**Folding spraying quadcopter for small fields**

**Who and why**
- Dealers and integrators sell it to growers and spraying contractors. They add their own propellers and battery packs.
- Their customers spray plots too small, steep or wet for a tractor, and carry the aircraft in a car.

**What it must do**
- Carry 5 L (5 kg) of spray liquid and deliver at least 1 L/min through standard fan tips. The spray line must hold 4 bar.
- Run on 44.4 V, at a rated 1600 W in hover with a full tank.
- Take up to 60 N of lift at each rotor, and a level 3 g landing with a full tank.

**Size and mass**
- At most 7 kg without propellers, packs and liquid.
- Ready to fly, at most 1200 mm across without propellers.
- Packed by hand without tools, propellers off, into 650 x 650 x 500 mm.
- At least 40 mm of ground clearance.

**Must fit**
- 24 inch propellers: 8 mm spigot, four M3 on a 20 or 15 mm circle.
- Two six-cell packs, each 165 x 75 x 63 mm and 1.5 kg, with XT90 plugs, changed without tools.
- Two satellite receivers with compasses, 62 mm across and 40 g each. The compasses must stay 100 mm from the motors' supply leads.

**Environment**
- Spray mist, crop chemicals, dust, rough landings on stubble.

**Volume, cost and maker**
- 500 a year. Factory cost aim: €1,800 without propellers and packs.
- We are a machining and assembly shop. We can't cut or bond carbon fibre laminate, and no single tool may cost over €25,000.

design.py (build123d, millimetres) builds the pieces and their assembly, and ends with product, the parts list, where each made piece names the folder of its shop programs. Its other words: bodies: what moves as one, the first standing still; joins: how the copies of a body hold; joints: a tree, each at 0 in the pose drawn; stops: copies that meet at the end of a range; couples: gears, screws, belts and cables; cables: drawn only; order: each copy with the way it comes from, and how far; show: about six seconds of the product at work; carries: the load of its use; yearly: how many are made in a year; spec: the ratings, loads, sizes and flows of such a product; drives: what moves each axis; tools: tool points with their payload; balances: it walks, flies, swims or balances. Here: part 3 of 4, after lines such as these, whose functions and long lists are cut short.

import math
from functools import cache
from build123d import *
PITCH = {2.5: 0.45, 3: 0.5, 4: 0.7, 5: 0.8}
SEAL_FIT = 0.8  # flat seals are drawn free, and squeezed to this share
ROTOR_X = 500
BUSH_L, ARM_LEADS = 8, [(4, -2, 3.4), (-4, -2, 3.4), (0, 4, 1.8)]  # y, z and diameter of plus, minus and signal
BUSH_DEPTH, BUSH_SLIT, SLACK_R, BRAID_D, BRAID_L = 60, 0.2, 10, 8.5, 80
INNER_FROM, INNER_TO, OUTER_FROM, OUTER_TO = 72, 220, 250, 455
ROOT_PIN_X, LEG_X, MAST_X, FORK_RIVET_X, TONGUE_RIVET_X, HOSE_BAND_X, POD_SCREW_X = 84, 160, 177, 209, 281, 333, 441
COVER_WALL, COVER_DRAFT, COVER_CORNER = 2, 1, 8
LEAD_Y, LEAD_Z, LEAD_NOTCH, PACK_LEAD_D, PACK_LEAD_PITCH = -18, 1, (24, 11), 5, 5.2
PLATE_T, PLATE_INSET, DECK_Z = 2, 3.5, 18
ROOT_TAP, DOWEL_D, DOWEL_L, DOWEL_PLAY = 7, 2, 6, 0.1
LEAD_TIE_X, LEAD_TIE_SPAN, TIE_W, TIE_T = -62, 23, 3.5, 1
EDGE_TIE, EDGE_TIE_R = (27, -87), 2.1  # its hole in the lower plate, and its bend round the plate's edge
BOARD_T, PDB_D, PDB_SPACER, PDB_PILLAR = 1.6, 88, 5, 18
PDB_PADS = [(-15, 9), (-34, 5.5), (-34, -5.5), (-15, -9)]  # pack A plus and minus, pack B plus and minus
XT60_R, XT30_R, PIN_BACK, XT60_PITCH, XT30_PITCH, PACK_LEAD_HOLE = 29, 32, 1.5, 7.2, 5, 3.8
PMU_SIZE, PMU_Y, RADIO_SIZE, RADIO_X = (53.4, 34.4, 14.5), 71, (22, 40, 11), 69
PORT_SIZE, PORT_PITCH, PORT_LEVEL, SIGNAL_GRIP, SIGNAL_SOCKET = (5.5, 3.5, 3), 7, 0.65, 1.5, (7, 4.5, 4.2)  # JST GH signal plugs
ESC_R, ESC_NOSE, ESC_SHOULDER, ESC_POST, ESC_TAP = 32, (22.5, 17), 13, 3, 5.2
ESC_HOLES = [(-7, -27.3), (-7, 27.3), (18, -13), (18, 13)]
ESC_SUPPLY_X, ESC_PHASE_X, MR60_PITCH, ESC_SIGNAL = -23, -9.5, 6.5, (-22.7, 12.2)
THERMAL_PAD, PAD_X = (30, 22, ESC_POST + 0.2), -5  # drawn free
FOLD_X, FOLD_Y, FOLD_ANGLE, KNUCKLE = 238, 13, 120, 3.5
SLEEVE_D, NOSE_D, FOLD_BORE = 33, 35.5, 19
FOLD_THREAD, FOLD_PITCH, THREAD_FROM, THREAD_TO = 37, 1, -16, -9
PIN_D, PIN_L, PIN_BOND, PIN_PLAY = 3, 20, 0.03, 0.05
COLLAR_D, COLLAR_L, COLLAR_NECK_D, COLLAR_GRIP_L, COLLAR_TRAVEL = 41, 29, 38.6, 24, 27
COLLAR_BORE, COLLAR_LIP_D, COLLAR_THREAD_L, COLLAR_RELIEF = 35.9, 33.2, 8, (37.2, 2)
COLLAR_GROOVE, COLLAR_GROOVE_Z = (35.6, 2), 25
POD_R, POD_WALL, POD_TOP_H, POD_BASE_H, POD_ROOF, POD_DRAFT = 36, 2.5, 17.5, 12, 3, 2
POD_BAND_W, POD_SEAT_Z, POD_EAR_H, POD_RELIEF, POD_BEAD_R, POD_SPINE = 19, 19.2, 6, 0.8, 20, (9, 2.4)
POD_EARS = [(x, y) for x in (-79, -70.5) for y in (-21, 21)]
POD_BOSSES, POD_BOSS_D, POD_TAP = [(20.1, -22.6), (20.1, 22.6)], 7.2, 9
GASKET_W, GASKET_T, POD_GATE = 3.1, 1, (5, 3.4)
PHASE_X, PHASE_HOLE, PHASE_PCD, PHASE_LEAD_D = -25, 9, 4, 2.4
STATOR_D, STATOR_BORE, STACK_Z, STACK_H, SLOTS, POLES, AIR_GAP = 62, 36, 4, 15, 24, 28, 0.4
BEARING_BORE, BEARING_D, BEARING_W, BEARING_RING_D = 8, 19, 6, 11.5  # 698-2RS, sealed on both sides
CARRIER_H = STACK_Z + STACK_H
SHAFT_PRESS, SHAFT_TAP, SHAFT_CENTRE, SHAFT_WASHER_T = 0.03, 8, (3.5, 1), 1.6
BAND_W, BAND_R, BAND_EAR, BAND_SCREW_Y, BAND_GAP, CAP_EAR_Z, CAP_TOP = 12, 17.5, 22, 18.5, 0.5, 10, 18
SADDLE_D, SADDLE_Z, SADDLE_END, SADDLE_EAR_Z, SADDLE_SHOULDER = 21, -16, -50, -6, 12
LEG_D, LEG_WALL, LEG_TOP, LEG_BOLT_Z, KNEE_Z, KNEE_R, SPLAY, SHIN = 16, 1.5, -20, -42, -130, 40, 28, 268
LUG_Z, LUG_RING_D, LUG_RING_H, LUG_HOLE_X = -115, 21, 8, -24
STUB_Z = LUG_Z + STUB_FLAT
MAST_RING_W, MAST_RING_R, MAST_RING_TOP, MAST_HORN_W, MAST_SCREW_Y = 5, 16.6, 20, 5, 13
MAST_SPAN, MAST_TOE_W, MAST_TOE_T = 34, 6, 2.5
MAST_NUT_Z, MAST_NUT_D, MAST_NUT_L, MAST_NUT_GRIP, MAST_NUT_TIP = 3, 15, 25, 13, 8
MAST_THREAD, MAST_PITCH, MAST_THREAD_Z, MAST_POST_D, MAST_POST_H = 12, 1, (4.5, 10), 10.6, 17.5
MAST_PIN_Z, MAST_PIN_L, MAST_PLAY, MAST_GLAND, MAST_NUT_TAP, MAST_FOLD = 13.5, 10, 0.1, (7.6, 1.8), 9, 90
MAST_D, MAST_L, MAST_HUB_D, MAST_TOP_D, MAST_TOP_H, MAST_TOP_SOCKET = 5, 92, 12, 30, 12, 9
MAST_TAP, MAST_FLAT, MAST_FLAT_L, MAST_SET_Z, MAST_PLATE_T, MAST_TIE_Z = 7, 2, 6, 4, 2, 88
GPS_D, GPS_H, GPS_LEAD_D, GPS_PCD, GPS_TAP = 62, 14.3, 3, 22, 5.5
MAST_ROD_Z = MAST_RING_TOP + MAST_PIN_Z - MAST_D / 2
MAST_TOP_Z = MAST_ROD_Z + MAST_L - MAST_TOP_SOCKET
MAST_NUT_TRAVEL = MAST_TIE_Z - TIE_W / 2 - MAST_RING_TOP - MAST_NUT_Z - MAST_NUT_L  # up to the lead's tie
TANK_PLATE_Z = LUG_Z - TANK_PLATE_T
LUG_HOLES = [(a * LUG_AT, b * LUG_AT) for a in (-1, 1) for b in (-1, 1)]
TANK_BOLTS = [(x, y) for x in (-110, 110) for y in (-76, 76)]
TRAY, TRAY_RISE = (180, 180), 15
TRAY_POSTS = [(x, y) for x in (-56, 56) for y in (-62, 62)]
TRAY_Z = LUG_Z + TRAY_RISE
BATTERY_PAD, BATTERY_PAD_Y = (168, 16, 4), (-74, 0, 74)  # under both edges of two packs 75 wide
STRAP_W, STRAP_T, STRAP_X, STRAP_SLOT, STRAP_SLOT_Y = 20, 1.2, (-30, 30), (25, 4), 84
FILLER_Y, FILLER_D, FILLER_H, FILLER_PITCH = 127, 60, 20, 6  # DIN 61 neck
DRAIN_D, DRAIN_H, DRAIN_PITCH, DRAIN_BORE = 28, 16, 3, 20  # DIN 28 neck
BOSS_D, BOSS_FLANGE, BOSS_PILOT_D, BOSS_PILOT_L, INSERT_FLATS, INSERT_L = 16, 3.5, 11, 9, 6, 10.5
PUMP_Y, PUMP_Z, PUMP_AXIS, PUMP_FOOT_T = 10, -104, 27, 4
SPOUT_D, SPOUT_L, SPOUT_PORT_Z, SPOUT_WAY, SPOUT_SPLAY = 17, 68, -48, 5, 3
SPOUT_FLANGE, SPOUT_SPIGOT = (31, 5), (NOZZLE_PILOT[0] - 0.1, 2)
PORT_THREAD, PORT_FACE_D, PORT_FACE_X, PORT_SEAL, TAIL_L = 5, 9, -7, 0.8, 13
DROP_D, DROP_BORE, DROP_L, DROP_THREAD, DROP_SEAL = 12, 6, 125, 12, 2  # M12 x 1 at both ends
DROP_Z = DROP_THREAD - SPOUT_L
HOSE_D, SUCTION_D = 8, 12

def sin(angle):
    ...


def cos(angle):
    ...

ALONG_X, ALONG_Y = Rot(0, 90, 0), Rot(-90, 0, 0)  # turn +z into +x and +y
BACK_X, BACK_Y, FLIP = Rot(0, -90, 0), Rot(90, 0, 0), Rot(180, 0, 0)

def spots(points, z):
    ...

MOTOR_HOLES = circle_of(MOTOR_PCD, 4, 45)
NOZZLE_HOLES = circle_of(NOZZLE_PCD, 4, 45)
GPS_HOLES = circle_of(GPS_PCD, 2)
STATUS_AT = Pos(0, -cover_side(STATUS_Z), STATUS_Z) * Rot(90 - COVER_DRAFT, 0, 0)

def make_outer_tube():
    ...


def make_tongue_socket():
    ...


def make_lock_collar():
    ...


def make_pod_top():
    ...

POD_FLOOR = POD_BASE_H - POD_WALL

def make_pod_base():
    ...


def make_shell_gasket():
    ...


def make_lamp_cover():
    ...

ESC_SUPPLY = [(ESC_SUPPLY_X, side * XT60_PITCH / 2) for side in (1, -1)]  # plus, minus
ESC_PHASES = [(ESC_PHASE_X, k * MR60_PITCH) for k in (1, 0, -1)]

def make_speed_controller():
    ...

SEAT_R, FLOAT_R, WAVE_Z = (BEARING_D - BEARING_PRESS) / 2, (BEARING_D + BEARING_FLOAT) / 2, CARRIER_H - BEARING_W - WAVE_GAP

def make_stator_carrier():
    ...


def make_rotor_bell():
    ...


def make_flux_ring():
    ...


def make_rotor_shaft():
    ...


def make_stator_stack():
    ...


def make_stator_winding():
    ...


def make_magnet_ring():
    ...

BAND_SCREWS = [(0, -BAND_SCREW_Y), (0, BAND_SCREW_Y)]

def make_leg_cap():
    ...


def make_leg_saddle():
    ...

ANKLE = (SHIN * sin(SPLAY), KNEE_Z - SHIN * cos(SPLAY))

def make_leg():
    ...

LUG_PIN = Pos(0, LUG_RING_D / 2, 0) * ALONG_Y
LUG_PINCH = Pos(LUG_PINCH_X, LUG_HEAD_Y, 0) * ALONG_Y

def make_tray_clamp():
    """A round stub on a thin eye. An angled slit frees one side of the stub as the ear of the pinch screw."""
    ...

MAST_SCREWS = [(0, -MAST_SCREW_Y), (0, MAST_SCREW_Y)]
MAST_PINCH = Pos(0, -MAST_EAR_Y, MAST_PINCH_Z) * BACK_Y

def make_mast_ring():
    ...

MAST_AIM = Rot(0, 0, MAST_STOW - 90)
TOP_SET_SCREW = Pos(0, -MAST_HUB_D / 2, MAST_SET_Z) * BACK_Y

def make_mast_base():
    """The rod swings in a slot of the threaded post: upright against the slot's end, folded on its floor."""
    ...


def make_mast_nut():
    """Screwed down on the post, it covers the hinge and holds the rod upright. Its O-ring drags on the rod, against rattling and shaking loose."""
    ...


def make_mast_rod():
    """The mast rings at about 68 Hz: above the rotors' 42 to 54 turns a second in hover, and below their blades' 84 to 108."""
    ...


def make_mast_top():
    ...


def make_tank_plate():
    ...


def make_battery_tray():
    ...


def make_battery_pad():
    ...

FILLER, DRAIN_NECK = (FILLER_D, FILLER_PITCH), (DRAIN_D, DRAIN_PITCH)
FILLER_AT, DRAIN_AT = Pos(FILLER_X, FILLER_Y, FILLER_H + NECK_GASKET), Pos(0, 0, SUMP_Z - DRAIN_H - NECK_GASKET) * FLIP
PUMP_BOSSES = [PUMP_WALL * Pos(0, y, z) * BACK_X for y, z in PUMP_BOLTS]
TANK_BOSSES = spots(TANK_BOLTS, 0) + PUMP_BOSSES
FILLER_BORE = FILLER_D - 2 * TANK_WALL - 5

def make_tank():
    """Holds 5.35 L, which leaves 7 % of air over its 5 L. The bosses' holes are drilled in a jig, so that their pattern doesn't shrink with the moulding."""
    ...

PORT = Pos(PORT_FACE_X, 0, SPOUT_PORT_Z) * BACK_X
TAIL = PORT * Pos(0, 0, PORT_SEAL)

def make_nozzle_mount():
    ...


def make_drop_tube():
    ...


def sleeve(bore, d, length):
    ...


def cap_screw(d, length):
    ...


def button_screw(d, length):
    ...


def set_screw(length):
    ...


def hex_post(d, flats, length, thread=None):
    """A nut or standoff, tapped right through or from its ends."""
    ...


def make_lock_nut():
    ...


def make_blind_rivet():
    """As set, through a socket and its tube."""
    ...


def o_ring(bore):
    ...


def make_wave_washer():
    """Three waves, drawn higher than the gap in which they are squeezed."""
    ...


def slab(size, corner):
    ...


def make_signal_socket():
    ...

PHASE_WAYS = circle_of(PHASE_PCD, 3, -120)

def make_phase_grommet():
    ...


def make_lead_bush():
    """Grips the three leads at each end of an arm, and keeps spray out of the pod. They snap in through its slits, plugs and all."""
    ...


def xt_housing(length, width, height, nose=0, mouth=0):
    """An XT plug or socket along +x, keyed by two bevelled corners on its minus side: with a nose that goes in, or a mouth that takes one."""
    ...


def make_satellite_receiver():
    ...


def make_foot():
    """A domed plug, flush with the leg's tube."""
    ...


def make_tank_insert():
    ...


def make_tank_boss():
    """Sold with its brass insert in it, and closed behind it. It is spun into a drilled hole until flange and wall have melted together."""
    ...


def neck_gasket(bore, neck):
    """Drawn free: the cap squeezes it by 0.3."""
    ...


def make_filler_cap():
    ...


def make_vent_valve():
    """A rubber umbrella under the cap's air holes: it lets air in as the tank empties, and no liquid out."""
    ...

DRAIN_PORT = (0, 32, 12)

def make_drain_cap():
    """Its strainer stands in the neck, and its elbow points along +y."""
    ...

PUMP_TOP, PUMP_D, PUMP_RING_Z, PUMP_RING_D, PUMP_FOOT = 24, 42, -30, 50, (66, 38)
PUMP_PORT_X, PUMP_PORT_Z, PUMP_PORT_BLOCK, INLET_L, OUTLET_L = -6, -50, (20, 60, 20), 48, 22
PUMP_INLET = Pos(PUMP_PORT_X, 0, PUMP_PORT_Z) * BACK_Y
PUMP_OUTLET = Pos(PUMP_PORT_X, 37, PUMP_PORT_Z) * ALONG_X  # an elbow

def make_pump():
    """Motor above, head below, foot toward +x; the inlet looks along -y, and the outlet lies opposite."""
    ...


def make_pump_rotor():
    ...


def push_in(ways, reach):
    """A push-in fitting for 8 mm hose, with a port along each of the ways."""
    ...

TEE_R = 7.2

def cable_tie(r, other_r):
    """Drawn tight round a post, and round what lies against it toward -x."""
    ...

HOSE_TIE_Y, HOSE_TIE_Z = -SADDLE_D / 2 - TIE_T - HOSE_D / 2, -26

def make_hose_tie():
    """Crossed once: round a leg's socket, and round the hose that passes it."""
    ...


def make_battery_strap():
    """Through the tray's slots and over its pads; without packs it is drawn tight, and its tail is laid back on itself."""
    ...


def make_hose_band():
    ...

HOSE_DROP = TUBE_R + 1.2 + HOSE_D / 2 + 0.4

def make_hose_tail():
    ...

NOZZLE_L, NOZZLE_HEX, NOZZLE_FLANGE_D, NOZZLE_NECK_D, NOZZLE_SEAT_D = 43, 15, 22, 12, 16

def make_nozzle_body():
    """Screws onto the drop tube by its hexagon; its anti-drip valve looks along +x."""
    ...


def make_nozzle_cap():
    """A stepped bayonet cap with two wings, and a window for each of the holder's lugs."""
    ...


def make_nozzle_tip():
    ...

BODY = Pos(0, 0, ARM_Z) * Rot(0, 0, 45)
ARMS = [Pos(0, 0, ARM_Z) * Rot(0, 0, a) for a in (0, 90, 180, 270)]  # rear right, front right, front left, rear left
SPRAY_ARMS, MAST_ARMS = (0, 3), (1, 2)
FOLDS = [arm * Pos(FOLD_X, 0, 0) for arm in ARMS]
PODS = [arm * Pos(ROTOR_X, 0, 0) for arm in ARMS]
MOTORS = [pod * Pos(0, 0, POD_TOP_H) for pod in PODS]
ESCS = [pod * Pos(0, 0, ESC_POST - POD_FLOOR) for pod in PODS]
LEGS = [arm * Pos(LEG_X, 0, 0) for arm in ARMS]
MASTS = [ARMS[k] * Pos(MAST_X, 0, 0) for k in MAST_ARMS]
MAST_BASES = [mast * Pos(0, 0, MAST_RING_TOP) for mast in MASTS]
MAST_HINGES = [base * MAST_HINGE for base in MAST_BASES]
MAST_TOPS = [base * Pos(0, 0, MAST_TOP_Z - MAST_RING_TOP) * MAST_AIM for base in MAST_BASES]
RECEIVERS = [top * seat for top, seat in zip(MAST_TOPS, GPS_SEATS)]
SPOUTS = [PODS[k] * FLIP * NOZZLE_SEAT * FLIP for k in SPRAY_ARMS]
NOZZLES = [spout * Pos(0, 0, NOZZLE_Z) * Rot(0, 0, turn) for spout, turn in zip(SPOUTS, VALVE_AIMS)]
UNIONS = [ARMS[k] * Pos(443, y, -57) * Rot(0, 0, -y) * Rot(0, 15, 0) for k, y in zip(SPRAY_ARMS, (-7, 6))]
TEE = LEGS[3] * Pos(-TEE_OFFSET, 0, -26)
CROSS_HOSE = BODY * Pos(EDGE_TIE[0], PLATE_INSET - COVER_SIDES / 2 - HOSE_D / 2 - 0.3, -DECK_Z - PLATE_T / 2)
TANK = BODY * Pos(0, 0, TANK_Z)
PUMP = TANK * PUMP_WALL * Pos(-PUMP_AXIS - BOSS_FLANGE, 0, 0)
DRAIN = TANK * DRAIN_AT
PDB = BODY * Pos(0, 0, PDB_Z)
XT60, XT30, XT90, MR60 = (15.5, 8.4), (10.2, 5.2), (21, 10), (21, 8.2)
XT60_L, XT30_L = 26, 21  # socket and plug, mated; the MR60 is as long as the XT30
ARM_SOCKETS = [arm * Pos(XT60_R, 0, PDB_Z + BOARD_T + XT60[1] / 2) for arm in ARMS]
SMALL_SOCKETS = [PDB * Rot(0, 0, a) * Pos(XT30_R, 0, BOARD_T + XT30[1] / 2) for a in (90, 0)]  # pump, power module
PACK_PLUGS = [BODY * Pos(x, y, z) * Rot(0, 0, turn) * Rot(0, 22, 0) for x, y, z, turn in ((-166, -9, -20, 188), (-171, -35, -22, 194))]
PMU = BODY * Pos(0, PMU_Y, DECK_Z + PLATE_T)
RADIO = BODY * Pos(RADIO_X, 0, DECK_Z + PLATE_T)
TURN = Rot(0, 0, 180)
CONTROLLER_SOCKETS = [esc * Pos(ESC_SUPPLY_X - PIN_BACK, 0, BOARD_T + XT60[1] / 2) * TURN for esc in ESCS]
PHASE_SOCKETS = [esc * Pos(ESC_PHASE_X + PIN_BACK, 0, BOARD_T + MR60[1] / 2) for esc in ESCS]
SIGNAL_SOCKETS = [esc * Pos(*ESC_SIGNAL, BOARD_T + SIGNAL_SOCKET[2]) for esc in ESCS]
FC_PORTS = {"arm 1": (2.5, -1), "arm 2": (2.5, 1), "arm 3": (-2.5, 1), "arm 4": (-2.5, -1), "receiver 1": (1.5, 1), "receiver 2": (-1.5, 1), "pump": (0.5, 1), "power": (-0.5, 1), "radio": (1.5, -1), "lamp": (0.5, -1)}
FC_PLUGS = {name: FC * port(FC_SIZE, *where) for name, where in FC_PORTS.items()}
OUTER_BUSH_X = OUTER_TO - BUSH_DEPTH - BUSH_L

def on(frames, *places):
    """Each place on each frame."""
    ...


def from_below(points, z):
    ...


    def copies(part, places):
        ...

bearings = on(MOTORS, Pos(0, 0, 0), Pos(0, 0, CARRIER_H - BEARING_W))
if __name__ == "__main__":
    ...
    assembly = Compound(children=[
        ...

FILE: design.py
        *copies(make_blind_rivet(), on(ARMS, Pos(FORK_RIVET_X, 0, SLEEVE_D / 2))),  # Fork rivet
        *copies(sleeve(0, PIN_D, PIN_L), on(FOLDS, Pos(0, FOLD_Y, -PIN_L / 2))),  # Hinge pin
        *copies(make_tongue_socket(), FOLDS),  # Tongue socket
        *copies(make_blind_rivet(), on(ARMS, Pos(TONGUE_RIVET_X, 0, SLEEVE_D / 2))),  # Tongue rivet
        *copies(make_lock_collar(), on(FOLDS, Pos(THREAD_FROM, 0, 0) * ALONG_X)),  # Lock collar
        *copies(o_ring(SLEEVE_D), on(FOLDS, Pos(THREAD_FROM + COLLAR_GROOVE_Z + COLLAR_GROOVE[1] / 2, 0, 0) * ALONG_X)),  # Collar O ring
        *copies(make_outer_tube(), on(ARMS, Pos(OUTER_FROM, 0, 0))),  # Outer tube
        *copies(make_lead_bush(), on(ARMS, Pos(INNER_FROM, 0, 0), Pos(OUTER_BUSH_X, 0, 0))),  # Lead bush
        *copies(make_pod_top(), PODS),  # Pod top
        *copies(make_pod_base(), on(PODS, FLIP)),  # Pod base
        *copies(make_shell_gasket(), on(PODS, *[Pos(0, 0, -POD_RELIEF / 2) * side * Pos(0, 0, -GASKET_T / 2) for side in (Pos(), FLIP)])),  # Shell gasket
        *copies(make_lamp_cover(), PODS),  # Lamp cover
        *copies(button_screw(3, 6), on(ARMS, Pos(POD_SCREW_X, 0, POD_SEAT_Z))),  # Pod pin screw
        *copies(cap_screw(3, 12), on(PODS, *spots(POD_EARS, POD_EAR_H))),  # Pod clamp screw
        *copies(cap_screw(3, 20), on(PODS, *from_below(POD_BOSSES, -POD_BASE_H))),  # Pod shell screw
        *copies(make_phase_grommet(), on(MOTORS, Pos(PHASE_X, 0, 0))),  # Phase grommet
        *copies(make_speed_controller(), ESCS),  # Speed controller
        *copies(slab(THERMAL_PAD, 2), on(ESCS, Pos(PAD_X, 0, -THERMAL_PAD[2]))),  # Thermal pad
        *copies(xt_housing(17, *XT60, mouth=7), CONTROLLER_SOCKETS),  # Controller socket
        *copies(xt_housing(9, *XT60, nose=7), on(CONTROLLER_SOCKETS, Pos(XT60_L, 0, 0) * TURN * FLIP)),  # Controller plug
        *copies(xt_housing(13, *MR60, mouth=6), PHASE_SOCKETS),  # Phase socket
        *copies(xt_housing(8, *MR60, nose=6), on(PHASE_SOCKETS, Pos(XT30_L, 0, 0) * TURN * FLIP)),  # Phase plug
        *copies(make_signal_socket(), SIGNAL_SOCKETS),  # Signal socket
        *copies(cap_screw(2.5, 6), on(ESCS, *spots(ESC_HOLES, BOARD_T))),  # Controller screw
        *copies(make_stator_carrier(), MOTORS),  # Stator carrier
        *copies(button_screw(3, 10), on(MOTORS, *from_below(MOTOR_HOLES, -POD_ROOF))),  # Motor screw
        *copies(make_stator_stack(), on(MOTORS, Pos(0, 0, STACK_Z))),  # Stator stack
        *copies(make_stator_winding(), on(MOTORS, Pos(0, 0, STACK_Z))),  # Stator winding
        *copies(sleeve(BEARING_RING_D + 0.8, BEARING_D, BEARING_W), bearings),  # Bearing outer ring
        *copies(sleeve(BEARING_BORE, BEARING_RING_D, BEARING_W), bearings),  # Bearing inner ring
        *copies(sleeve(BEARING_BORE + 0.1, 11, CARRIER_H - 2 * BEARING_W), on(MOTORS, Pos(0, 0, BEARING_W))),  # Bearing spacer
        *copies(make_wave_washer(), on(MOTORS, Pos(0, 0, WAVE_Z))),  # Wave washer
        *copies(make_rotor_bell(), MOTORS),  # Rotor bell
        *copies(make_flux_ring(), MOTORS),  # Flux ring
        *copies(make_magnet_ring(), on(MOTORS, Pos(0, 0, STACK_Z))),  # Magnet ring
        *copies(make_rotor_shaft(), MOTORS),  # Rotor shaft
        *copies(sleeve(4.3, 12, SHAFT_WASHER_T), on(MOTORS, Pos(0, 0, -SHAFT_WASHER_T))),  # Shaft washer
        *copies(button_screw(4, 8), on(MOTORS, Pos(0, 0, -SHAFT_WASHER_T) * FLIP)),  # Shaft screw
        *copies(make_leg_cap(), LEGS),  # Leg cap
        *copies(make_leg_saddle(), LEGS),  # Leg saddle
        *copies(cap_screw(3, 16), on(LEGS, *spots(BAND_SCREWS, CAP_EAR_Z))),  # Leg clamp screw
        *copies(button_screw(3, 5), on(LEGS, Pos(0, 0, CAP_TOP))),  # Leg pin screw
        *copies(make_leg(), LEGS),  # Leg
        *copies(button_screw(3, 25), on(LEGS, Pos(0, -SADDLE_D / 2, LEG_BOLT_Z) * BACK_Y)),  # Leg bolt
        *copies(make_lock_nut(), on(LEGS, Pos(0, SADDLE_D / 2, LEG_BOLT_Z) * ALONG_Y)),  # Leg nut
        *copies(make_foot(), on(LEGS, Pos(ANKLE[0], 0, ANKLE[1]) * Rot(0, -SPLAY, 0))),  # Foot
        *copies(make_tray_clamp(), on(LEGS, Pos(0, 0, STUB_Z))),  # Tray clamp
        *copies(cap_screw(3, 8), on(LEGS, Pos(0, 0, STUB_Z) * LUG_PINCH)),  # Tray pinch screw
        *copies(set_screw(4), on(LEGS, Pos(0, 0, STUB_Z) * LUG_PIN)),  # Tray pin screw
        BODY * Pos(0, 0, TANK_PLATE_Z) * make_tank_plate(),  # Tank plate-1
        *copies(button_screw(4, 12), on([BODY], *from_below(LUG_HOLES, TANK_PLATE_Z))),  # Plate screw
        *copies(hex_post(4, 7, TRAY_RISE), on([BODY], *spots(TRAY_POSTS, LUG_Z))),  # Tray post
        *copies(button_screw(4, 10), on([BODY], *from_below(TRAY_POSTS, TANK_PLATE_Z))),  # Post screw
        BODY * Pos(0, 0, TRAY_Z) * make_battery_tray(),  # Battery tray-1
        *copies(button_screw(4, 8), on([BODY], *spots(TRAY_POSTS, TRAY_Z + PLATE_T))),  # Tray screw
        *copies(make_battery_pad(), [BODY * Pos(0, y, TRAY_Z + PLATE_T) for y in BATTERY_PAD_Y]),  # Battery pad
        *copies(make_battery_strap(), [BODY * Pos(x, 0, TRAY_Z) for x in STRAP_X]),  # Battery strap
        TANK * make_tank(),  # Tank-1
        *copies(make_tank_boss(), on([TANK], *TANK_BOSSES)),  # Tank boss
        *copies(make_tank_insert(), on(on([TANK], *TANK_BOSSES), Pos(0, 0, BOSS_FLANGE - INSERT_L))),  # Tank insert

        *copies(sleeve(4.3, 9, 0.8), on([BODY], *spots(TANK_BOLTS, LUG_Z))),  # Tank washer
        *copies(cap_screw(4, 12), on([BODY], *spots(TANK_BOLTS, LUG_Z + 0.8))),  # Tank screw
        TANK * FILLER_AT * neck_gasket(FILLER_BORE, FILLER),  # Filler gasket-1
        TANK * FILLER_AT * make_filler_cap(),  # Filler cap-1
        TANK * FILLER_AT * make_vent_valve(),  # Vent valve-1
        DRAIN * neck_gasket(DRAIN_BORE, DRAIN_NECK),  # Drain gasket-1
        DRAIN * make_drain_cap(),  # Drain cap-1
        PUMP * make_pump(),  # Pump-1
        PUMP * make_pump_rotor(),  # Pump rotor-1
        *copies(button_screw(4, 12), on([TANK], *[at * Pos(0, 0, BOSS_FLANGE + PUMP_FOOT_T) for at in PUMP_BOSSES])),  # Pump screw
        TEE * push_in([ALONG_Y, BACK_Y, FLIP], 24),  # Hose tee-1
        LEGS[3] * Pos(0, 0, -38) * cable_tie(SADDLE_D / 2, TEE_R),  # Cable tie-1
        LEGS[0] * Pos(0, 0, HOSE_TIE_Z) * make_hose_tie(),  # Hose tie-1
        CROSS_HOSE * Pos(-TIE_W / 2, 0, 0) * ALONG_X * Rot(0, 0, -90) * cable_tie(HOSE_D / 2, EDGE_TIE_R),  # Edge tie-1
        *copies(push_in([ALONG_X, BACK_X], 20), UNIONS),  # Hose union
        *copies(make_hose_band(), [ARMS[k] * Pos(HOSE_BAND_X, 0, 0) for k in SPRAY_ARMS]),  # Hose band
        *copies(make_nozzle_mount(), SPOUTS),  # Nozzle mount
        *copies(cap_screw(3, 10), on(SPOUTS, *from_below(NOZZLE_HOLES, -SPOUT_FLANGE[1]))),  # Nozzle screw
        *copies(sleeve(PORT_THREAD, 8, PORT_SEAL / SEAL_FIT), on(SPOUTS, PORT)),  # Tail seal
        *copies(make_hose_tail(), on(SPOUTS, TAIL)),  # Hose tail
        *copies(sleeve(DROP_BORE, DROP_D - 1.2, DROP_SEAL / SEAL_FIT), on(SPOUTS, Pos(0, 0, DROP_Z + DROP_SEAL) * FLIP)),  # Drop seal
        *copies(make_drop_tube(), on(SPOUTS, Pos(0, 0, DROP_Z))),  # Drop tube
        *copies(make_nozzle_body(), NOZZLES),  # Nozzle body
        *copies(make_nozzle_tip(), on(NOZZLES, Pos(0, 0, -NOZZLE_L))),  # Nozzle tip
        *copies(make_nozzle_cap(), on(NOZZLES, Pos(0, 0, -NOZZLE_L))),  # Nozzle cap
        *copies(make_mast_ring(), MASTS),  # Mast ring
        *copies(cap_screw(2.5, 8), on(MASTS, MAST_PINCH)),  # Mast pinch screw
        *copies(make_mast_base(), MAST_BASES),  # Mast base
        *copies(cap_screw(2.5, 8), on(MASTS, *spots(MAST_SCREWS, MAST_RING_TOP + MAST_TOE_T))),  # Mast screw
        *copies(make_mast_rod(), on(MAST_BASES, Pos(0, 0, MAST_ROD_Z - MAST_RING_TOP) * MAST_AIM)),  # Mast rod
        *copies(sleeve(0, DOWEL_D, MAST_PIN_L), on(MAST_HINGES, Pos(-MAST_PIN_L / 2, 0, 0) * ALONG_X)),  # Mast pin
        *copies(make_mast_nut(), on(MAST_BASES, Pos(0, 0, MAST_NUT_Z))),  # Mast nut
        *copies(o_ring(MAST_D), on(MAST_BASES, Pos(0, 0, MAST_POST_H + MAST_GLAND[1] / 2))),  # Mast O ring
        *copies(make_mast_top(), MAST_TOPS),  # Mast top
        *copies(set_screw(4), on(MAST_TOPS, TOP_SET_SCREW)),  # Mast set screw
        *copies(make_satellite_receiver(), RECEIVERS),  # Satellite receiver
        *copies(button_screw(3, 6), on(RECEIVERS, *from_below(GPS_HOLES, -MAST_PLATE_T))),  # Receiver screw
        *copies(cable_tie(MAST_D / 2, GPS_LEAD_D / 2), on(MASTS, Pos(0, 0, MAST_TIE_Z - TIE_W / 2) * Rot(0, 0, 90))),  # Mast tie
    ])

# ---------------------------------------------------------------- leads and hoses


def at(place, x=0, y=0, z=0):
    return [round(v, 3) + 0.0 for v in (place * Pos(x, y, z)).position]


def way(place, x, y, z):
    return [round(v, 5) + 0.0 for v in ((place * Pos(x, y, z)).position - place.position).normalized()]


def stop(body, place, point, heading):
    return [body, at(place, *point), way(place, *heading)]


def lead(d, finish, *stops):
    return {"d": d, "finish": finish, "through": list(stops)}


RED, BLACK, CLEAR_HOSE = "#d8301e rubber", "black rubber", "clear"
OUT, IN, RISE, FALL = (1, 0, 0), (-1, 0, 0), (0, 0, 1), (0, 0, -1)


def plugged(body, plug):
    """A lead's start, at the back of a signal plug."""
    return stop(body, plug, (0, 0, SIGNAL_GRIP), RISE)


def turned_round(start):
    body, point, heading = start
    return [body, point, [-v + 0.0 for v in heading]]


def through_arm(k, y, z, last):
    """From the inner bush to the plug. Loose turns in both tubes give 60 mm of slack, of which the fold draws 36; one more lets the plug come out of the tube."""
    arm, outer, bush, braid = ARMS[k], f"arm {k + 1}", (y, z), (0.45 * y, 0.45 * z)

    def turns(body, start, end, count):
        first, run = math.degrees(math.atan2(z, y)), (end[0] - start[0]) / count
        quarters = [(start[0] + run * n / 4, first + 90 * n) for n in range(1, 4 * count)]
        return [stop(body, arm, start, OUT), *(stop(body, arm, (x, SLACK_R * cos(a), SLACK_R * sin(a)), (run / math.tau, -SLACK_R * sin(a), SLACK_R * cos(a))) for x, a in quarters), stop(body, arm, end, OUT)]

    return [stop("frame", arm, (INNER_FROM, *bush), OUT), *turns("frame", (INNER_FROM + BUSH_L, *bush), (FOLD_X - BRAID_L / 2, *braid), 1),
            *turns(outer, (FOLD_X + BRAID_L / 2, *braid), (OUTER_BUSH_X, *bush), 2), *turns(outer, (OUTER_BUSH_X + BUSH_L, *bush), (ROTOR_X + ESC_SUPPLY_X - PIN_BACK - XT60_L, *last), 1)]


def arm_leads(k):
    """The loom is made up with its plugs and tested, and then drawn through the straight arm."""
    pod, outer, motor = PODS[k], f"arm {k + 1}", MOTORS[k]
    plug_z = ESC_POST - POD_FLOOR + BOARD_T + XT60[1] / 2
    for finish, (_, pin_y), (y, z, d) in zip((RED, BLACK), ESC_SUPPLY, ARM_LEADS):
        yield lead(d, finish, stop("frame", ARM_SOCKETS[k], (XT60_L, pin_y, 0), OUT), *through_arm(k, y, z, (pin_y, plug_z)))
    y, z, d = ARM_LEADS[2]
    yield lead(d, "white rubber", plugged("frame", FC_PLUGS[outer]), stop("frame", FC_PLUGS[outer], (0, 10 * FC_PORTS[outer][1], 8), (0, FC_PORTS[outer][1], 0)), stop("frame", ARMS[k], (58, 0, 4), OUT),
               *through_arm(k, y, z, (0, 7)), stop(outer, pod, (-34, 2, 7.5), (1, 0.5, 0)), turned_round(plugged(outer, SIGNAL_SOCKETS[k])))
    # A stiff braided sleeve holds the three together across the fold, and pushes them back into the tubes as the arm is straightened.
    yield lead(BRAID_D, BLACK, stop("frame", FOLDS[k], (-BRAID_L / 2, 0, 0), OUT), stop(outer, FOLDS[k], (BRAID_L / 2, 0, 0), OUT))
    # The phase leads' loop lets the upper shell rise about 40 mm, to reach their plug.
    for (_, y), (dx, dy) in zip(ESC_PHASES, PHASE_WAYS[::-1]):
        yield lead(PHASE_LEAD_D, BLACK, stop(outer, PHASE_SOCKETS[k], (XT30_L, y, 0), OUT), stop(outer, pod, (21.5, 0.7 * y, 6), RISE), stop(outer, pod, (15, 0.5 * y, 12.2), IN),
                   stop(outer, pod, (4, 0.4 * y, 8.4), (-1, 0, -0.25)), stop(outer, pod, (-16, 0.4 * y, 5.5), IN),
                   stop(outer, motor, (PHASE_X + dx, dy, -POD_ROOF - 1.5), RISE), stop(outer, motor, (PHASE_X + dx, dy, STACK_Z - 2.2), RISE))


def pack_leads():
    for n, (x, y) in enumerate(PDB_PADS):
        across = LEAD_Y + (1.5 - n) * PACK_LEAD_PITCH
        yield lead(PACK_LEAD_D, BLACK if n % 2 else RED, stop("frame", PDB, (x, y, BOARD_T), (-0.6, -0.3, 1)), stop("frame", BODY, (LEAD_TIE_X, across, DECK_Z - PACK_LEAD_D / 2), IN),
                   *(stop("frame", BODY, (reach, across, LEAD_Z), IN) for reach in (-92, -100)), stop("frame", PACK_PLUGS[n // 2], (0, 5.5 if n % 2 else -5.5, 0), OUT))


def receiver_lead(n):
    """It hangs in a bight from the mast to the cover's edge, which leaves slack for the fold."""
    arm, plug, mast = ARMS[MAST_ARMS[n]], FC_PLUGS[f"receiver {n + 1}"], f"mast {n + 1}"
    return lead(GPS_LEAD_D, BLACK, stop(mast, arm, (MAST_X, -18, MAST_TOP_Z + MAST_TOP_H), FALL), stop(mast, arm, (MAST_X, -(MAST_D + GPS_LEAD_D) / 2, MAST_TIE_Z), FALL), stop("frame", arm, (130, -35, 9), (-1, -0.5, -1)),
                stop("frame", arm, (102, -45, -9), (-1, -0.1, -0.2)), stop("frame", arm, (62, -30, -5), (-1, 0.5, 0.3)), stop("frame", plug, (0, 10, 10.5), (0, -1, 0)), turned_round(plugged("frame", plug)))


def hoses():
    right, near = (ARMS[k] for k in SPRAY_ARMS)

    def to_nozzle(n):
        k = SPRAY_ARMS[n]
        return [stop(f"arm {k + 1}", ARMS[k], (HOSE_BAND_X - 6, 0, -HOSE_DROP), OUT), stop(f"arm {k + 1}", ARMS[k], (HOSE_BAND_X + 6, 0, -HOSE_DROP), OUT), stop(f"arm {k + 1}", UNIONS[n], (-20, 0, 0), OUT)]

    yield lead(SUCTION_D, CLEAR_HOSE, stop("drain cap", DRAIN, DRAIN_PORT, (0, 1, 0)), stop("frame", TANK, (-56, -98, -174), (-1, 0, 0.2)), stop("frame", PUMP * PUMP_INLET, (0, 0, INLET_L), FALL))
    yield lead(HOSE_D, CLEAR_HOSE, stop("frame", PUMP * PUMP_OUTLET, (0, 0, OUTLET_L), RISE), stop("frame", TANK, (-56, 20, -158), (0, -1, 0)), stop("frame", TANK, (-58, -50, -156), (-0.1, -1, 0.1)),
               stop("frame", near, (139, 17, -215), RISE), stop("frame", near, (139, 17, -112), RISE), stop("frame", TEE, (0, 0, -24), RISE))
    yield lead(HOSE_D, CLEAR_HOSE, stop("frame", TEE, (0, 24, 0), (0, 1, 0)), stop("frame", BODY, (-30, -108, -22), (1, 0.3, 0.05)), stop("frame", CROSS_HOSE, (0, 0, 0), OUT),
               stop("frame", right, (LEG_X, HOSE_TIE_Y, HOSE_TIE_Z), OUT), *to_nozzle(0))
    yield lead(HOSE_D, CLEAR_HOSE, stop("frame", TEE, (0, -24, 0), (0, -1, 0)), stop("frame", near, (176, -54, -38), OUT), *to_nozzle(1))
    for n, k in enumerate(SPRAY_ARMS):
        yield lead(HOSE_D, CLEAR_HOSE, stop(f"arm {k + 1}", UNIONS[n], (20, 0, 0), OUT), stop(f"arm {k + 1}", SPOUTS[n] * TAIL, (0, 0, TAIL_L), FALL))


def centre_leads():
    pump, module = SMALL_SOCKETS
    to_fc = {name: turned_round(plugged("frame", plug)) for name, plug in FC_PLUGS.items()}

    def down_to_pump(beside):
        """Down beside the filler nose, and round under it."""
        return [stop("frame", BODY, (beside + 20, 96, -11), (0.4, 1, -0.1)), stop("frame", TANK, (beside + 87, 114, 10), FALL), stop("frame", TANK, (beside + 87, 104, -75), (-0.1, 0, -1)),
                stop("frame", TANK, (0, 96, -152 - beside), IN), stop("frame", TANK, (-84, 84, -124 - beside), (-1, -0.8, 0.4)), stop("frame", PUMP, (0, PUMP_D / 2, -6 - beside), (0, -1, 0))]

    # The pump has two leads, for power and for its pulse-width input; with both unplugged the tank comes off.
    yield lead(4, BLACK, stop("frame", pump, (XT30_L, 0, 0), OUT), *down_to_pump(0))
    yield lead(1.8, BLACK, plugged("frame", FC_PLUGS["pump"]), stop("frame", FC_PLUGS["pump"], (0, 10, 8), (0, 1, 0)), stop("frame", BODY, (8, 60, -2), (0.2, 1, -0.4)), *down_to_pump(3))
    yield lead(3, RED, stop("frame", module, (XT30_L, 0, 0), OUT), stop("frame", BODY, (64, 7, 1), (0, 0.6, 0.8)), stop("frame", BODY, (50, 15, 11), (-1, 0.2, 0.3)),
               stop("frame", BODY, (38, 22, 20), (-0.3, 0.6, 0.9)), stop("frame", BODY, (41, 56, 29.5), (0, 1, 0)),
               stop("frame", PMU, (PMU_SIZE[0] / 2, PORT_PITCH / 2, PMU_SIZE[2] * PORT_LEVEL), IN))
    yield lead(2.5, BLACK, stop("frame", PMU, (-PMU_SIZE[0] / 2, PORT_PITCH / 2, PMU_SIZE[2] * PORT_LEVEL), IN), stop("frame", BODY, (-38, 60, 32), (0, -1, 0)), stop("frame", BODY, (-14, 49, 32), OUT), to_fc["power"])
    yield lead(1.8, "white rubber", stop("frame", RADIO, (0, -RADIO_SIZE[1] / 2, RADIO_SIZE[2] * PORT_LEVEL), (0, -1, 0)), stop("frame", BODY, (36, -52, 29), IN), to_fc["radio"])
    # The status lamp's lead has a bight, which lets the cover rise far enough to unplug it.
    yield lead(1.8, BLACK, stop("frame", BODY * STATUS_AT, (0, 9, -COVER_WALL - 8), FALL), stop("frame", BODY, (-14, -74, 25), IN), stop("frame", BODY, (-52, -62, 26), (0, 1, 0)),
               stop("frame", BODY, (-12, -51, 31), OUT), to_fc["lamp"])


# Supply rails
#   44.4 V, 40 A in hover and 88 A at most: two 6S packs on the XT90 plugs, put in series on the distribution board by 10 AWG leads
#   44.4 V, 4 x 21.5 A at most: XT60 at each end of the 14 AWG loom in each arm, to a 50 A speed controller; MR60 and three 16 AWG phase leads to the stator
#     A motor's peak of 1.8 N m is 30 A in its winding. The propeller then turns 4400 rpm and takes 830 W, or 21.5 A from the packs, where each controller is set to limit.
#   44.4 V, 1.4 A: XT30 socket and a fuse to the pump's own driver, whose pulse-width input has its own lead and plug at the flight controller
#   44.4 V, 0.2 A: XT30 socket and a fuse to the power module, which gives the flight controller 5 V, 1 A
#   5 V from the flight controller: two satellite receivers, radio receiver and status lamp, each on its own lead
#   12 V and 3.3 V: made on each speed controller, for gate drivers, position lamp and processor; a signal lead with a plug at each end brings the throttle
# There are no brakes, encoders or stop button: the pilot disarms by radio, and the anti-spark pack plugs are the isolator.
# As on all such aircraft the motors' rail has no fuse, since one that blew in flight would drop it; the flight controller lands on low voltage.
cables = [*(c for k in range(4) for c in arm_leads(k)), *pack_leads(), *(receiver_lead(n) for n in range(2)), *centre_leads(), *hoses()]

# ---------------------------------------------------------------- product


def of(name, k=0, each=1):
    """The copies of a piece that belong to the k-th arm, leg or mast."""
    return [f"{name}-{k * each + n + 1}" for n in range(each)]


def one(name, k=0):
    return f"{name}-{k + 1}"


def made(name, material, finish, **more):
    return {name: {"folder": name.lower().replace(" ", "_"), "material": material, "finish": finish, **more}}


def unit(name, what, finish, material, grams, **more):
    return {name: {"bought": what, "finish": finish, "material": material, "grams": grams, **more}}


def thread(male, d, pitch, start, end):
    return {"male": male, "d": d, "pitch": pitch, "from": list(start), "to": list(end)}


def upright(male, d, pitch, z0, z1):
    return thread(male, d, pitch, (0, 0, z0), (0, 0, z1))


ALLOY, STRONG_ALLOY, LAMINATE = "aluminium 6061-T6", "aluminium 7075-T6", "phenolic laminate"
ANODISED, CARBON, POD_PAINT, PLUG_YELLOW = "#17181a anodised", "#26282c plastic", "#222326 paint", "#f0a83c plastic"
# Every screw that goes into metal takes medium threadlocker, for which joins has no word
STANDARD = {
    "ISO7380 M3x5": ["Root pin screw", "Leg pin screw"], "ISO7380 M3x6": ["Pod pin screw", "Receiver screw"],
    "ISO7380 M3x8": ["Lower screw", "Upper screw", "Block screw", "Cover screw", "Deck screw"], "ISO7380 M3x10": ["Motor screw"], "ISO7380 M3x16": ["Board screw"], "ISO7380 M3x25": ["Leg bolt"],
    "ISO7380 M4x8": ["Shaft screw", "Tray screw"], "ISO7380 M4x10": ["Post screw"], "ISO7380 M4x12": ["Plate screw", "Pump screw"], "ISO4762 M2.5x6": ["Controller screw"],
    "ISO4762 M2.5x8": ["Mast screw", "Mast pinch screw"], "ISO4762 M3x8": ["Tray pinch screw"], "ISO4762 M3x10": ["Root pinch screw", "Nozzle screw"], "ISO4762 M3x12": ["Pod clamp screw"], "ISO4762 M3x16": ["Leg clamp screw"],
    "ISO4762 M3x20": ["Pod shell screw"], "ISO4762 M4x12": ["Tank screw"], "ISO10511 M3": ["Leg nut"], "ISO7089 M4": ["Tank washer"],
    "ISO4026 M3x4": ["Mast set screw", "Tray pin screw"], "ISO2338 2x6": ["Root dowel"], "ISO2338 2x10": ["Mast pin"], "ORING 33x1.5": ["Collar O ring"], "ORING 5x1.5": ["Mast O ring"],
}
BEARING = "ball bearing 698-2RS, 8 x 19 x 6, with rubber seals"
STATOR = "wound stator 62 x 15, 24 slots, 160 rpm/V, 44.4 V 1400 W"
WELD_BOSS = "closed spin-weld boss for polyethylene tanks, with brass insert M4"
PUMP_NAME = "brushless diaphragm pump 48 V 60 W, 5 L/min, with its motor, driver and union nuts"
pieces = {
    **made("Cover", "ASA", "#0a7cc0 plastic"),
    **made("Lower plate", ALLOY, ANODISED), **made("Upper plate", ALLOY, ANODISED), **made("Controller deck", LAMINATE, CARBON),
    **made("Root clamp", ALLOY, ANODISED), **made("Cover block", ALLOY, ANODISED),
    **made("Distribution board", "FR4", "green plastic"), **made("Speed controller", "FR4", "green plastic"),
    **made("Inner tube", ALLOY, "#3a3c42 anodised"), **made("Outer tube", ALLOY, "#3a3c42 anodised"),
    **made("Fork socket", STRONG_ALLOY, ANODISED, threads=[thread(True, FOLD_THREAD, FOLD_PITCH, (THREAD_FROM, 0, 0), (THREAD_TO, 0, 0))]),
    **made("Tongue socket", STRONG_ALLOY, ANODISED),
    **made("Lock collar", ALLOY, ANODISED, threads=[upright(False, FOLD_THREAD, FOLD_PITCH, 0, COLLAR_THREAD_L)]),
    **made("Pod top", "aluminium A380", POD_PAINT),
    **made("Pod base", "aluminium A380", POD_PAINT),
    **made("Lamp cover", "PC", "#5c626a plastic"), **made("Shell gasket", "rubber EPDM", "black rubber"),
    **made("Stator carrier", ALLOY, ANODISED), **made("Rotor bell", ALLOY, ANODISED),
    **made("Flux ring", "mild steel S235", POD_PAINT), **made("Rotor shaft", "alloy steel 42CrMo4", "nickel"),
    **made("Leg cap", ALLOY, ANODISED), **made("Leg saddle", ALLOY, ANODISED), **made("Leg", "aluminium 6061-T4", ANODISED), **made("Tray clamp", ALLOY, ANODISED),
    **made("Tank plate", ALLOY, ANODISED), **made("Battery tray", LAMINATE, "#141517 plastic"), **made("Battery pad", "foam", "#3c3f46 plastic"),
    **made("Tank", "HDPE", "#f2f4f8 plastic"),
    **made("Mast ring", ALLOY, ANODISED), **made("Mast rod", STRONG_ALLOY, ANODISED), **made("Mast top", ALLOY, ANODISED),
    **made("Mast base", ALLOY, ANODISED, threads=[upright(True, MAST_THREAD, MAST_PITCH, *MAST_THREAD_Z)]),
    **made("Mast nut", ALLOY, ANODISED, threads=[upright(False, MAST_THREAD, MAST_PITCH, 0, MAST_NUT_TAP)]),
    **made("Nozzle mount", ALLOY, ANODISED, threads=[upright(False, DROP_D, 1, -SPOUT_L, DROP_THREAD - SPOUT_L)]),
    **made("Drop tube", ALLOY, ANODISED, threads=[upright(True, DROP_D, 1, 0, -DROP_THREAD - 1), upright(True, DROP_D, 1, -DROP_L, DROP_THREAD + 1 - DROP_L)]),
    **{name: {"bought": size} | ({"finish": "stainless steel", "material": "stainless steel 304"} if "M" in size else {}) for size, names in STANDARD.items() for name in names},
    **unit("Hinge pin", "hardened stainless dowel pin ISO 8734 3 m6 x 20", "steel", "stainless steel 420", 1.1),
    **{name: entry for side in ("Fork", "Tongue") for name, entry in unit(f"{side} rivet", "domed blind rivet ISO 15983 3 x 6", "stainless steel", "stainless steel 304", 0.5, set=True).items()},
    **unit("Bearing outer ring", BEARING, "steel", "bearing steel 100Cr6", 4.8), **unit("Bearing inner ring", BEARING, "steel", "bearing steel 100Cr6", 2.4),
    **unit("Wave washer", "wave spring washer for a 19 mm bearing seat, 40 N at 1 mm", "steel", "stainless spring steel 301", 0.13, flexible=True),
    **unit("Bearing spacer", "ground spacer sleeve 8.1 x 11 x 7", "steel", "steel", 2.4), **unit("Shaft washer", "thick washer DIN 7349 M4", "stainless steel", "stainless steel 304", 1.2),
    **unit("Frame standoff", "hexagon standoff M3 x 36, tapped at both ends", "#a01c20 anodised", ALLOY, 2.2, threads=[upright(False, 3, 0.5, 0, 9), upright(False, 3, 0.5, 2 * DECK_Z, 2 * DECK_Z - 9)]),
    **unit("Deck standoff", "hexagon standoff M3 x 18, tapped through", "black plastic", "PA6", 0.4, threads=[upright(False, 3, 0.5, 0, PDB_PILLAR)]),
    **unit("Board spacer", "hexagon standoff M3 x 5, tapped through", "white plastic", "PA6", 0.1, threads=[upright(False, 3, 0.5, 0, PDB_SPACER)]),
    **unit("Tray post", "hexagon standoff M4 x 15, tapped through", ANODISED, ALLOY, 1.3, threads=[upright(False, 4, 0.7, 0, TRAY_RISE)]),
    **unit("Battery strap", "hook-and-loop battery strap 20 x 560", "black plastic", "fabric", 9),
    **unit("Lead grommet", "oval grommet 24 x 11", "black rubber", "rubber EPDM", 0.8),
    **unit("Lead bush", "slit three-hole cable grommet for a 28 mm bore", "black rubber", "rubber EPDM", 4),
    **unit("Phase grommet", "three-hole cable grommet for a 9 mm bore", "black rubber", "silicone", 0.3),
    **unit("Thermal pad", "soft self-adhesive thermal pad 30 x 22 x 3.2, 5 W/mK", "#7d8fa6 plastic", "silicone", 6),
    **unit("Damping pad", "self-adhesive damping foam 44 x 50 x 3", "#50545a plastic", "foam", 1),
    **unit("Flight controller", "agricultural flight controller with gyroscopes and barometer, 5 V 4 W", "aluminium", ALLOY, 87),
    **unit("Power module", "power module 12 to 60 V in, 5 V 3 A out", "#303236 plastic", "ABS", 41),
    **unit("Radio receiver", "radio receiver 2.4 GHz, 12 channels, 5 V", "black plastic", "ABS", 14),
    **unit("Status lamp", "status LED module 5 V 0.5 W", "white plastic", "PC", 8),
    **unit("Satellite receiver", "satellite receiver with compass, 62 mm, 5 V 0.5 W", "#ecebf2 plastic", "ABS", 40, threads=[thread(False, 3, 0.5, (*p, 0), (*p, GPS_TAP)) for p in GPS_HOLES]),
    **unit("Arm socket", "XT60PW socket 60 A", PLUG_YELLOW, "PA6", 4), **unit("Arm plug", "XT60 plug 60 A", PLUG_YELLOW, "PA6", 3.5),
    **unit("Controller socket", "XT60PW-M socket 60 A", PLUG_YELLOW, "PA6", 4), **unit("Controller plug", "XT60-F plug 60 A", PLUG_YELLOW, "PA6", 3.5),
    **unit("Phase socket", "MR60PW three-pole socket 60 A", PLUG_YELLOW, "PA6", 4), **unit("Phase plug", "MR60 three-pole plug 60 A", PLUG_YELLOW, "PA6", 3.5),
    **unit("Signal socket", "JST GH socket 1 A", "white plastic", "PA6", 0.2), **unit("Signal plug", "JST GH latching plug 1 A", "white plastic", "PA6", 0.1),
    **unit("Small socket", "XT30PW socket 30 A", PLUG_YELLOW, "PA6", 1.2), **unit("Small plug", "XT30 plug 30 A", PLUG_YELLOW, "PA6", 1),
    **unit("Pack plug", "XT90 anti-spark battery plug 90 A", PLUG_YELLOW, "PA6", 9),
    **unit("Stator stack", STATOR, "#55585e paint", "electrical steel M270-35A", 118), **unit("Stator winding", STATOR, "copper", "copper", 68),
    **unit("Magnet ring", "rotor magnet ring for a 62 x 15 motor, NdFeB, 28 poles", "nickel", "steel", 36),
    **unit("Foot", "domed rubber end plug for 16 x 1.5 tube", "black rubber", "rubber EPDM", 2.8),
    **unit("Tank boss", WELD_BOSS, "#f2f4f8 plastic", "HDPE", 1.1), **unit("Tank insert", WELD_BOSS, "brass", "brass C360", 1.7, threads=[upright(False, 4, PITCH[4], INSERT_L, 0)]),
    **unit("Filler cap", "vented canister cap DIN 61", "white plastic", "PP", 19), **unit("Vent valve", "umbrella valve 14 mm", "black rubber", "rubber FKM", 0.3),
    **unit("Drain cap", "outlet cap DIN 28 with strainer and swivel elbow for 12 mm hose", "black plastic", "PP", 12),
    **unit("Filler gasket", "flat gasket for a DIN 61 cap", "black rubber", "rubber EPDM", 1.4), **unit("Drain gasket", "flat gasket for a DIN 28 cap", "black rubber", "rubber EPDM", 0.5),
    **unit("Pump", PUMP_NAME, "#1c1d20 plastic", "PA6-GF30", 308), **unit("Pump rotor", PUMP_NAME, "steel", "steel", 80),
    **unit("Hose tee", "push-in tee for 8 mm hose", "#1c2f5c plastic", "acetal (POM)", 12), **unit("Hose union", "push-in union for 8 mm hose", "#1c2f5c plastic", "acetal (POM)", 7),
    **unit("Hose band", "rubber hose clip for 30 mm tube and 8 mm hose", "black rubber", "rubber EPDM", 1.4),
    **unit("Cable tie", "cable tie 3.5 x 150", "black plastic", "PA6", 0.5, flexible=True), **unit("Lead tie", "cable tie 3.5 x 100", "black plastic", "PA6", 0.4, flexible=True),
    **unit("Hose tie", "cable tie 3.5 x 150", "black plastic", "PA6", 0.5, flexible=True), **unit("Mast tie", "cable tie 3.5 x 100", "black plastic", "PA6", 0.2, flexible=True),
    **unit("Edge tie", "cable tie 3.5 x 100", "white plastic", "PA6", 0.2, flexible=True),
    **unit("Hose tail", "barbed fitting M5 for 8 x 6 hose, 8 bar", "steel", "stainless steel 304", 3, threads=[upright(True, PORT_THREAD, PITCH[PORT_THREAD], 0, -6)]),
    **unit("Tail seal", "sealing washer 5 x 8 x 1", "black rubber", "rubber EPDM", 0.04), **unit("Drop seal", "sealing washer 6 x 10.8 x 2.5", "black rubber", "rubber EPDM", 0.2),
    **unit("Nozzle body", "nozzle holder M12 x 1 with its seals and anti-drip valve", "#1c1d20 plastic", "PA6-GF30", 16, threads=[upright(False, DROP_D, 1, 0, -DROP_THREAD)]),
    **unit("Nozzle cap", "bayonet nozzle cap", "#10c0a0 plastic", "acetal (POM)", 6), **unit("Nozzle tip", "flat fan tip 110-015 with screen", "#10c0a0 plastic", "acetal (POM)", 1),
}

bodies = {"frame": [], "pump shaft": ["Pump rotor-1"]}
joints, stops, couples, drives, joins = [], [], [], [], []
for k, (arm, fold, motor) in enumerate(zip(ARMS, FOLDS, MOTORS)):
    n = k + 1
    bodies[f"arm {n}"] = [
        *(one(name, k) for name in ("Tongue socket", "Tongue rivet", "Outer tube", "Pod top", "Pod base", "Lamp cover", "Pod pin screw", "Phase grommet", "Speed controller", "Thermal pad", "Stator carrier", "Stator stack", "Stator winding",
                                    "Wave washer", "Controller socket", "Controller plug", "Phase socket", "Phase plug", "Signal socket", "Signal plug")),
        of("Lead bush", k, 2)[1], *of("Pod clamp screw", k, 4), *of("Pod shell screw", k, 2), *of("Shell gasket", k, 2), *of("Controller screw", k, 4), *of("Motor screw", k, 4), *of("Bearing outer ring", k, 2),
        *([one(name, SPRAY_ARMS.index(k)) for name in ("Hose union", "Hose band", "Nozzle mount", "Tail seal", "Hose tail", "Drop seal", "Drop tube", "Nozzle body", "Nozzle tip", "Nozzle cap")]
          + of("Nozzle screw", SPRAY_ARMS.index(k), 4) if k in SPRAY_ARMS else [])]
    bodies[f"collar {n}"] = [one("Lock collar", k), one("Collar O ring", k)]
    bodies[f"rotor {n}"] = [*(one(name, k) for name in ("Rotor bell", "Flux ring", "Magnet ring", "Rotor shaft", "Bearing spacer", "Shaft washer", "Shaft screw")), *of("Bearing inner ring", k, 2)]
    joints += [
        {"name": f"fold {n}", "type": "hinge", "on": "frame", "moves": f"arm {n}", "at": at(fold, 0, FOLD_Y), "axis": [0, 0, 1], "range": [0, FOLD_ANGLE], "after": {f"lock {n}.slide": COLLAR_TRAVEL}},
        {"name": f"lock {n}", "type": "turn-slide", "on": f"arm {n}", "moves": f"collar {n}", "at": at(fold), "axis": way(arm, *OUT), "range": [0, COLLAR_TRAVEL],
         "holds_by": [one("Collar O ring", k), one("Tongue socket", k)]},
        {"name": f"rotor {n}", "type": "hinge", "on": f"arm {n}", "moves": f"rotor {n}", "at": at(motor), "axis": [0, 0, 1]}]
    stops += [{"joint": f"fold {n}", "at": angle, "between": [one("Tongue socket", k), one("Fork socket", k)]} for angle in (0, FOLD_ANGLE)]
    # The collar turns only while its thread is engaged, for the first 7 mm, and slides the rest; the couple runs all the way
    couples += [{"follows": f"lock {n}.turn", "drive": f"lock {n}.slide", "ratio": 360 / FOLD_PITCH, "between": [one("Lock collar", k), one("Fork socket", k)]}]
    # Each rotor drives a 24 inch propeller, which the user screws to the bell's hub.
    drives += [{"joint": f"rotor {n}", "by": [one("Stator stack", k), one("Magnet ring", k)], "rated": 1.0, "peak": 1.8, "speed": 7100 * 6, "brake": False}]
    # The hinge pin slides into the fork and is set with retaining compound, which leaves the thin cheeks free of stress.
    # The lamp cover is bedded in neutral-curing silicone sealant.
    joins += [[one(a, k), one(b, k), how] for a, b, how in (
        ("Root clamp", "Inner tube", "clamp"), ("Fork socket", "Inner tube", "glue"), ("Hinge pin", "Fork socket", "glue"), ("Tongue socket", "Outer tube", "glue"),
        ("Fork rivet", "Inner tube", "stake"), ("Tongue rivet", "Outer tube", "stake"),
        ("Pod top", "Outer tube", "clamp"), ("Pod base", "Outer tube", "clamp"), ("Phase grommet", "Pod top", "press"), ("Stator stack", "Stator carrier", "glue"), ("Thermal pad", "Pod base", "glue"),
        ("Flux ring", "Rotor bell", "glue"), ("Magnet ring", "Flux ring", "glue"), ("Rotor shaft", "Rotor bell", "press"),
        ("Leg cap", "Inner tube", "clamp"), ("Leg saddle", "Inner tube", "clamp"), ("Tray clamp", "Leg", "clamp"), ("Foot", "Leg", "press"), ("Arm plug", "Arm socket", "press"),
        ("Lamp cover", "Pod base", "glue"), ("Lamp cover", "Pod top", "glue"), ("Controller plug", "Controller socket", "press"), ("Phase plug", "Phase socket", "press"), ("Signal plug", "Signal socket", "press"),
        *((socket, "Speed controller", "solder") for socket in ("Controller socket", "Phase socket", "Signal socket")))]
    joins += [[of("Bearing outer ring", k, 2)[0], one("Stator carrier", k), "press"]] + [[dowel, one("Root clamp", k), "press"] for dowel in of("Root dowel", k, 2)]
    joins += [[one("Arm socket", k), "Distribution board-1", "solder"]] + [[bush, one(tube, k), "press"] for bush, tube in zip(of("Lead bush", k, 2), ("Inner tube", "Outer tube"))]

for n, hinge in enumerate(MAST_HINGES):
    mast, lock = f"mast {n + 1}", f"mast lock {n + 1}"
    bodies[mast] = [*(one(name, n) for name in ("Mast rod", "Mast top", "Mast set screw", "Satellite receiver", "Mast tie")), *of("Receiver screw", n, 2)]
    bodies[lock] = [one("Mast nut", n), one("Mast O ring", n)]
    joints += [{"name": mast, "type": "hinge", "on": "frame", "moves": mast, "at": at(hinge), "axis": way(hinge, *IN), "range": [0, MAST_FOLD], "after": {f"{lock}.slide": MAST_NUT_TRAVEL}},
               {"name": lock, "type": "turn-slide", "on": mast, "moves": lock, "at": at(hinge), "axis": [0, 0, 1], "range": [0, MAST_NUT_TRAVEL], "holds_by": [one("Mast O ring", n), one("Mast rod", n)]}]
    stops += [{"joint": mast, "at": angle, "between": [one("Mast rod", n), one("Mast base", n)]} for angle in (0, MAST_FOLD)]
    # Like an arm's collar, the nut turns for 7 mm and slides the rest; the couple runs all the way
    couples += [{"follows": f"{lock}.turn", "drive": f"{lock}.slide", "ratio": 360 / MAST_PITCH, "between": [one("Mast nut", n), one("Mast base", n)]}]
    joins += [[one("Mast pin", n), one("Mast base", n), "press"], [one("Mast O ring", n), one("Mast nut", n), "press"]]
for n in range(2):
    joins += [[one(a, n), one(b, n), how] for a, b, how in (("Mast tie", "Mast rod", "tie"), ("Small plug", "Small socket", "press"), ("Nozzle cap", "Nozzle body", "press"))]
    joins += [[one("Mast ring", n), one("Inner tube", MAST_ARMS[n]), "clamp"], [one("Hose band", n), one("Outer tube", SPRAY_ARMS[n]), "press"], [one("Small socket", n), "Distribution board-1", "solder"]]
FC_SIGNAL_PLUGS = [one("Signal plug", len(SIGNAL_SOCKETS) + n) for n in range(len(FC_PLUGS))]
joins += [[boss, "Tank-1", "weld"] for boss in of("Tank boss", 0, len(TANK_BOSSES))] + [[plug, "Flight controller-1", "press"] for plug in FC_SIGNAL_PLUGS]
joins += [[pad, "Battery tray-1", "glue"] for pad in of("Battery pad", 0, 3)] + [[strap, "Battery tray-1", "tie"] for strap in of("Battery strap", 0, 2)]
joins += [[one(a), one(b), how] for a, b, how in (("Damping pad", "Controller deck", "glue"), ("Flight controller", "Damping pad", "glue"), ("Power module", "Upper plate", "glue"), ("Radio receiver", "Upper plate", "glue"),
                                                  ("Status lamp", "Cover", "glue"), ("Lead grommet", "Cover", "press"), ("Vent valve", "Filler cap", "snap"), ("Cable tie", "Hose tee", "tie"),
                                                  ("Lead tie", "Upper plate", "tie"), ("Hose tie", "Leg saddle", "tie"), ("Edge tie", "Lower plate", "tie"))]
joins += [["Cable tie-1", one("Leg saddle", 3), "tie"]]
for name, place, pitch, turns in (("Filler", TANK * FILLER_AT, FILLER_PITCH, 2.5), ("Drain", DRAIN, DRAIN_PITCH, 3.5)):
    cap = f"{name.lower()} cap"
    bodies[cap] = [f"{name} cap-1"] + ["Vent valve-1"] * (name == "Filler")
    joints += [{"name": cap, "type": "screw", "on": "frame", "moves": cap, "at": at(place), "axis": way(place, *RISE), "pitch": pitch, "range": [0, 360 * turns], "comes_out": True,
                "holds_by": [f"{name} gasket-1", f"{name} cap-1"]}]
joints += [{"name": "pump", "type": "hinge", "on": "frame", "moves": "pump shaft", "at": at(PUMP), "axis": way(PUMP, *RISE)}]
drives += [{"joint": "pump", "by": ["Pump-1", "Pump rotor-1"], "rated": 0.12, "peak": 0.25, "speed": 4000 * 6, "brake": False}]


def put(names, heading=None, travel=30, place=BODY):
    step = {"put": [names] if isinstance(names, str) else names}
    return step | ({"from": way(place, *heading), "travel": travel} if heading else {})


def aside(name, *steps):
    return {"group": name, "steps": list(steps)}


def pod_steps(k):
    """The motor on the upper shell and the controller in the lower one, each built aside."""
    outer, inner = of("Bearing outer ring", k, 2), of("Bearing inner ring", k, 2)
    return [
        aside(f"bell {k + 1}", put(of("Flux ring", k)), put(of("Magnet ring", k), RISE, 25), put(of("Rotor bell", k), RISE, 10), put(of("Rotor shaft", k), RISE, 35)),
        aside(f"motor {k + 1}", put(of("Stator carrier", k)), put([outer[0], inner[0]], FALL, 12), put(of("Bearing spacer", k), RISE, 18), put(of("Wave washer", k), RISE, 12), put([outer[1], inner[1]], RISE, 12),
              put(of("Stator stack", k) + of("Stator winding", k), RISE, 25), put(f"@bell {k + 1}", RISE, 30), put(of("Shaft washer", k), FALL, 10), put(of("Shaft screw", k), FALL, 12)),
        aside(f"pod top {k + 1}", put(of("Pod top", k)), put(of("Phase grommet", k), FALL, 25), put(f"@motor {k + 1}", RISE, 15), put(of("Motor screw", k, 4), FALL, 30)),
        aside(f"controller {k + 1}", put(of("Speed controller", k)), put([one(name, k) for name in ("Controller socket", "Phase socket", "Signal socket")], RISE, 15)),
        # The loom's plugs and the motor's go in while the shells are open, on the slack of their leads.
        aside(f"pod base {k + 1}", put(of("Pod base", k)), put(of("Thermal pad", k), RISE, 15), put(f"@controller {k + 1}", RISE, 20), put(of("Controller screw", k, 4), RISE, 20), put(of("Phase plug", k), OUT, 7, ARMS[k]),
              put(of("Controller plug", k), IN, 9, ARMS[k]), put(of("Signal plug", k), RISE, 8), put(of("Lamp cover", k), RISE, 15), put(of("Shell gasket", k, 2), RISE, 15))]
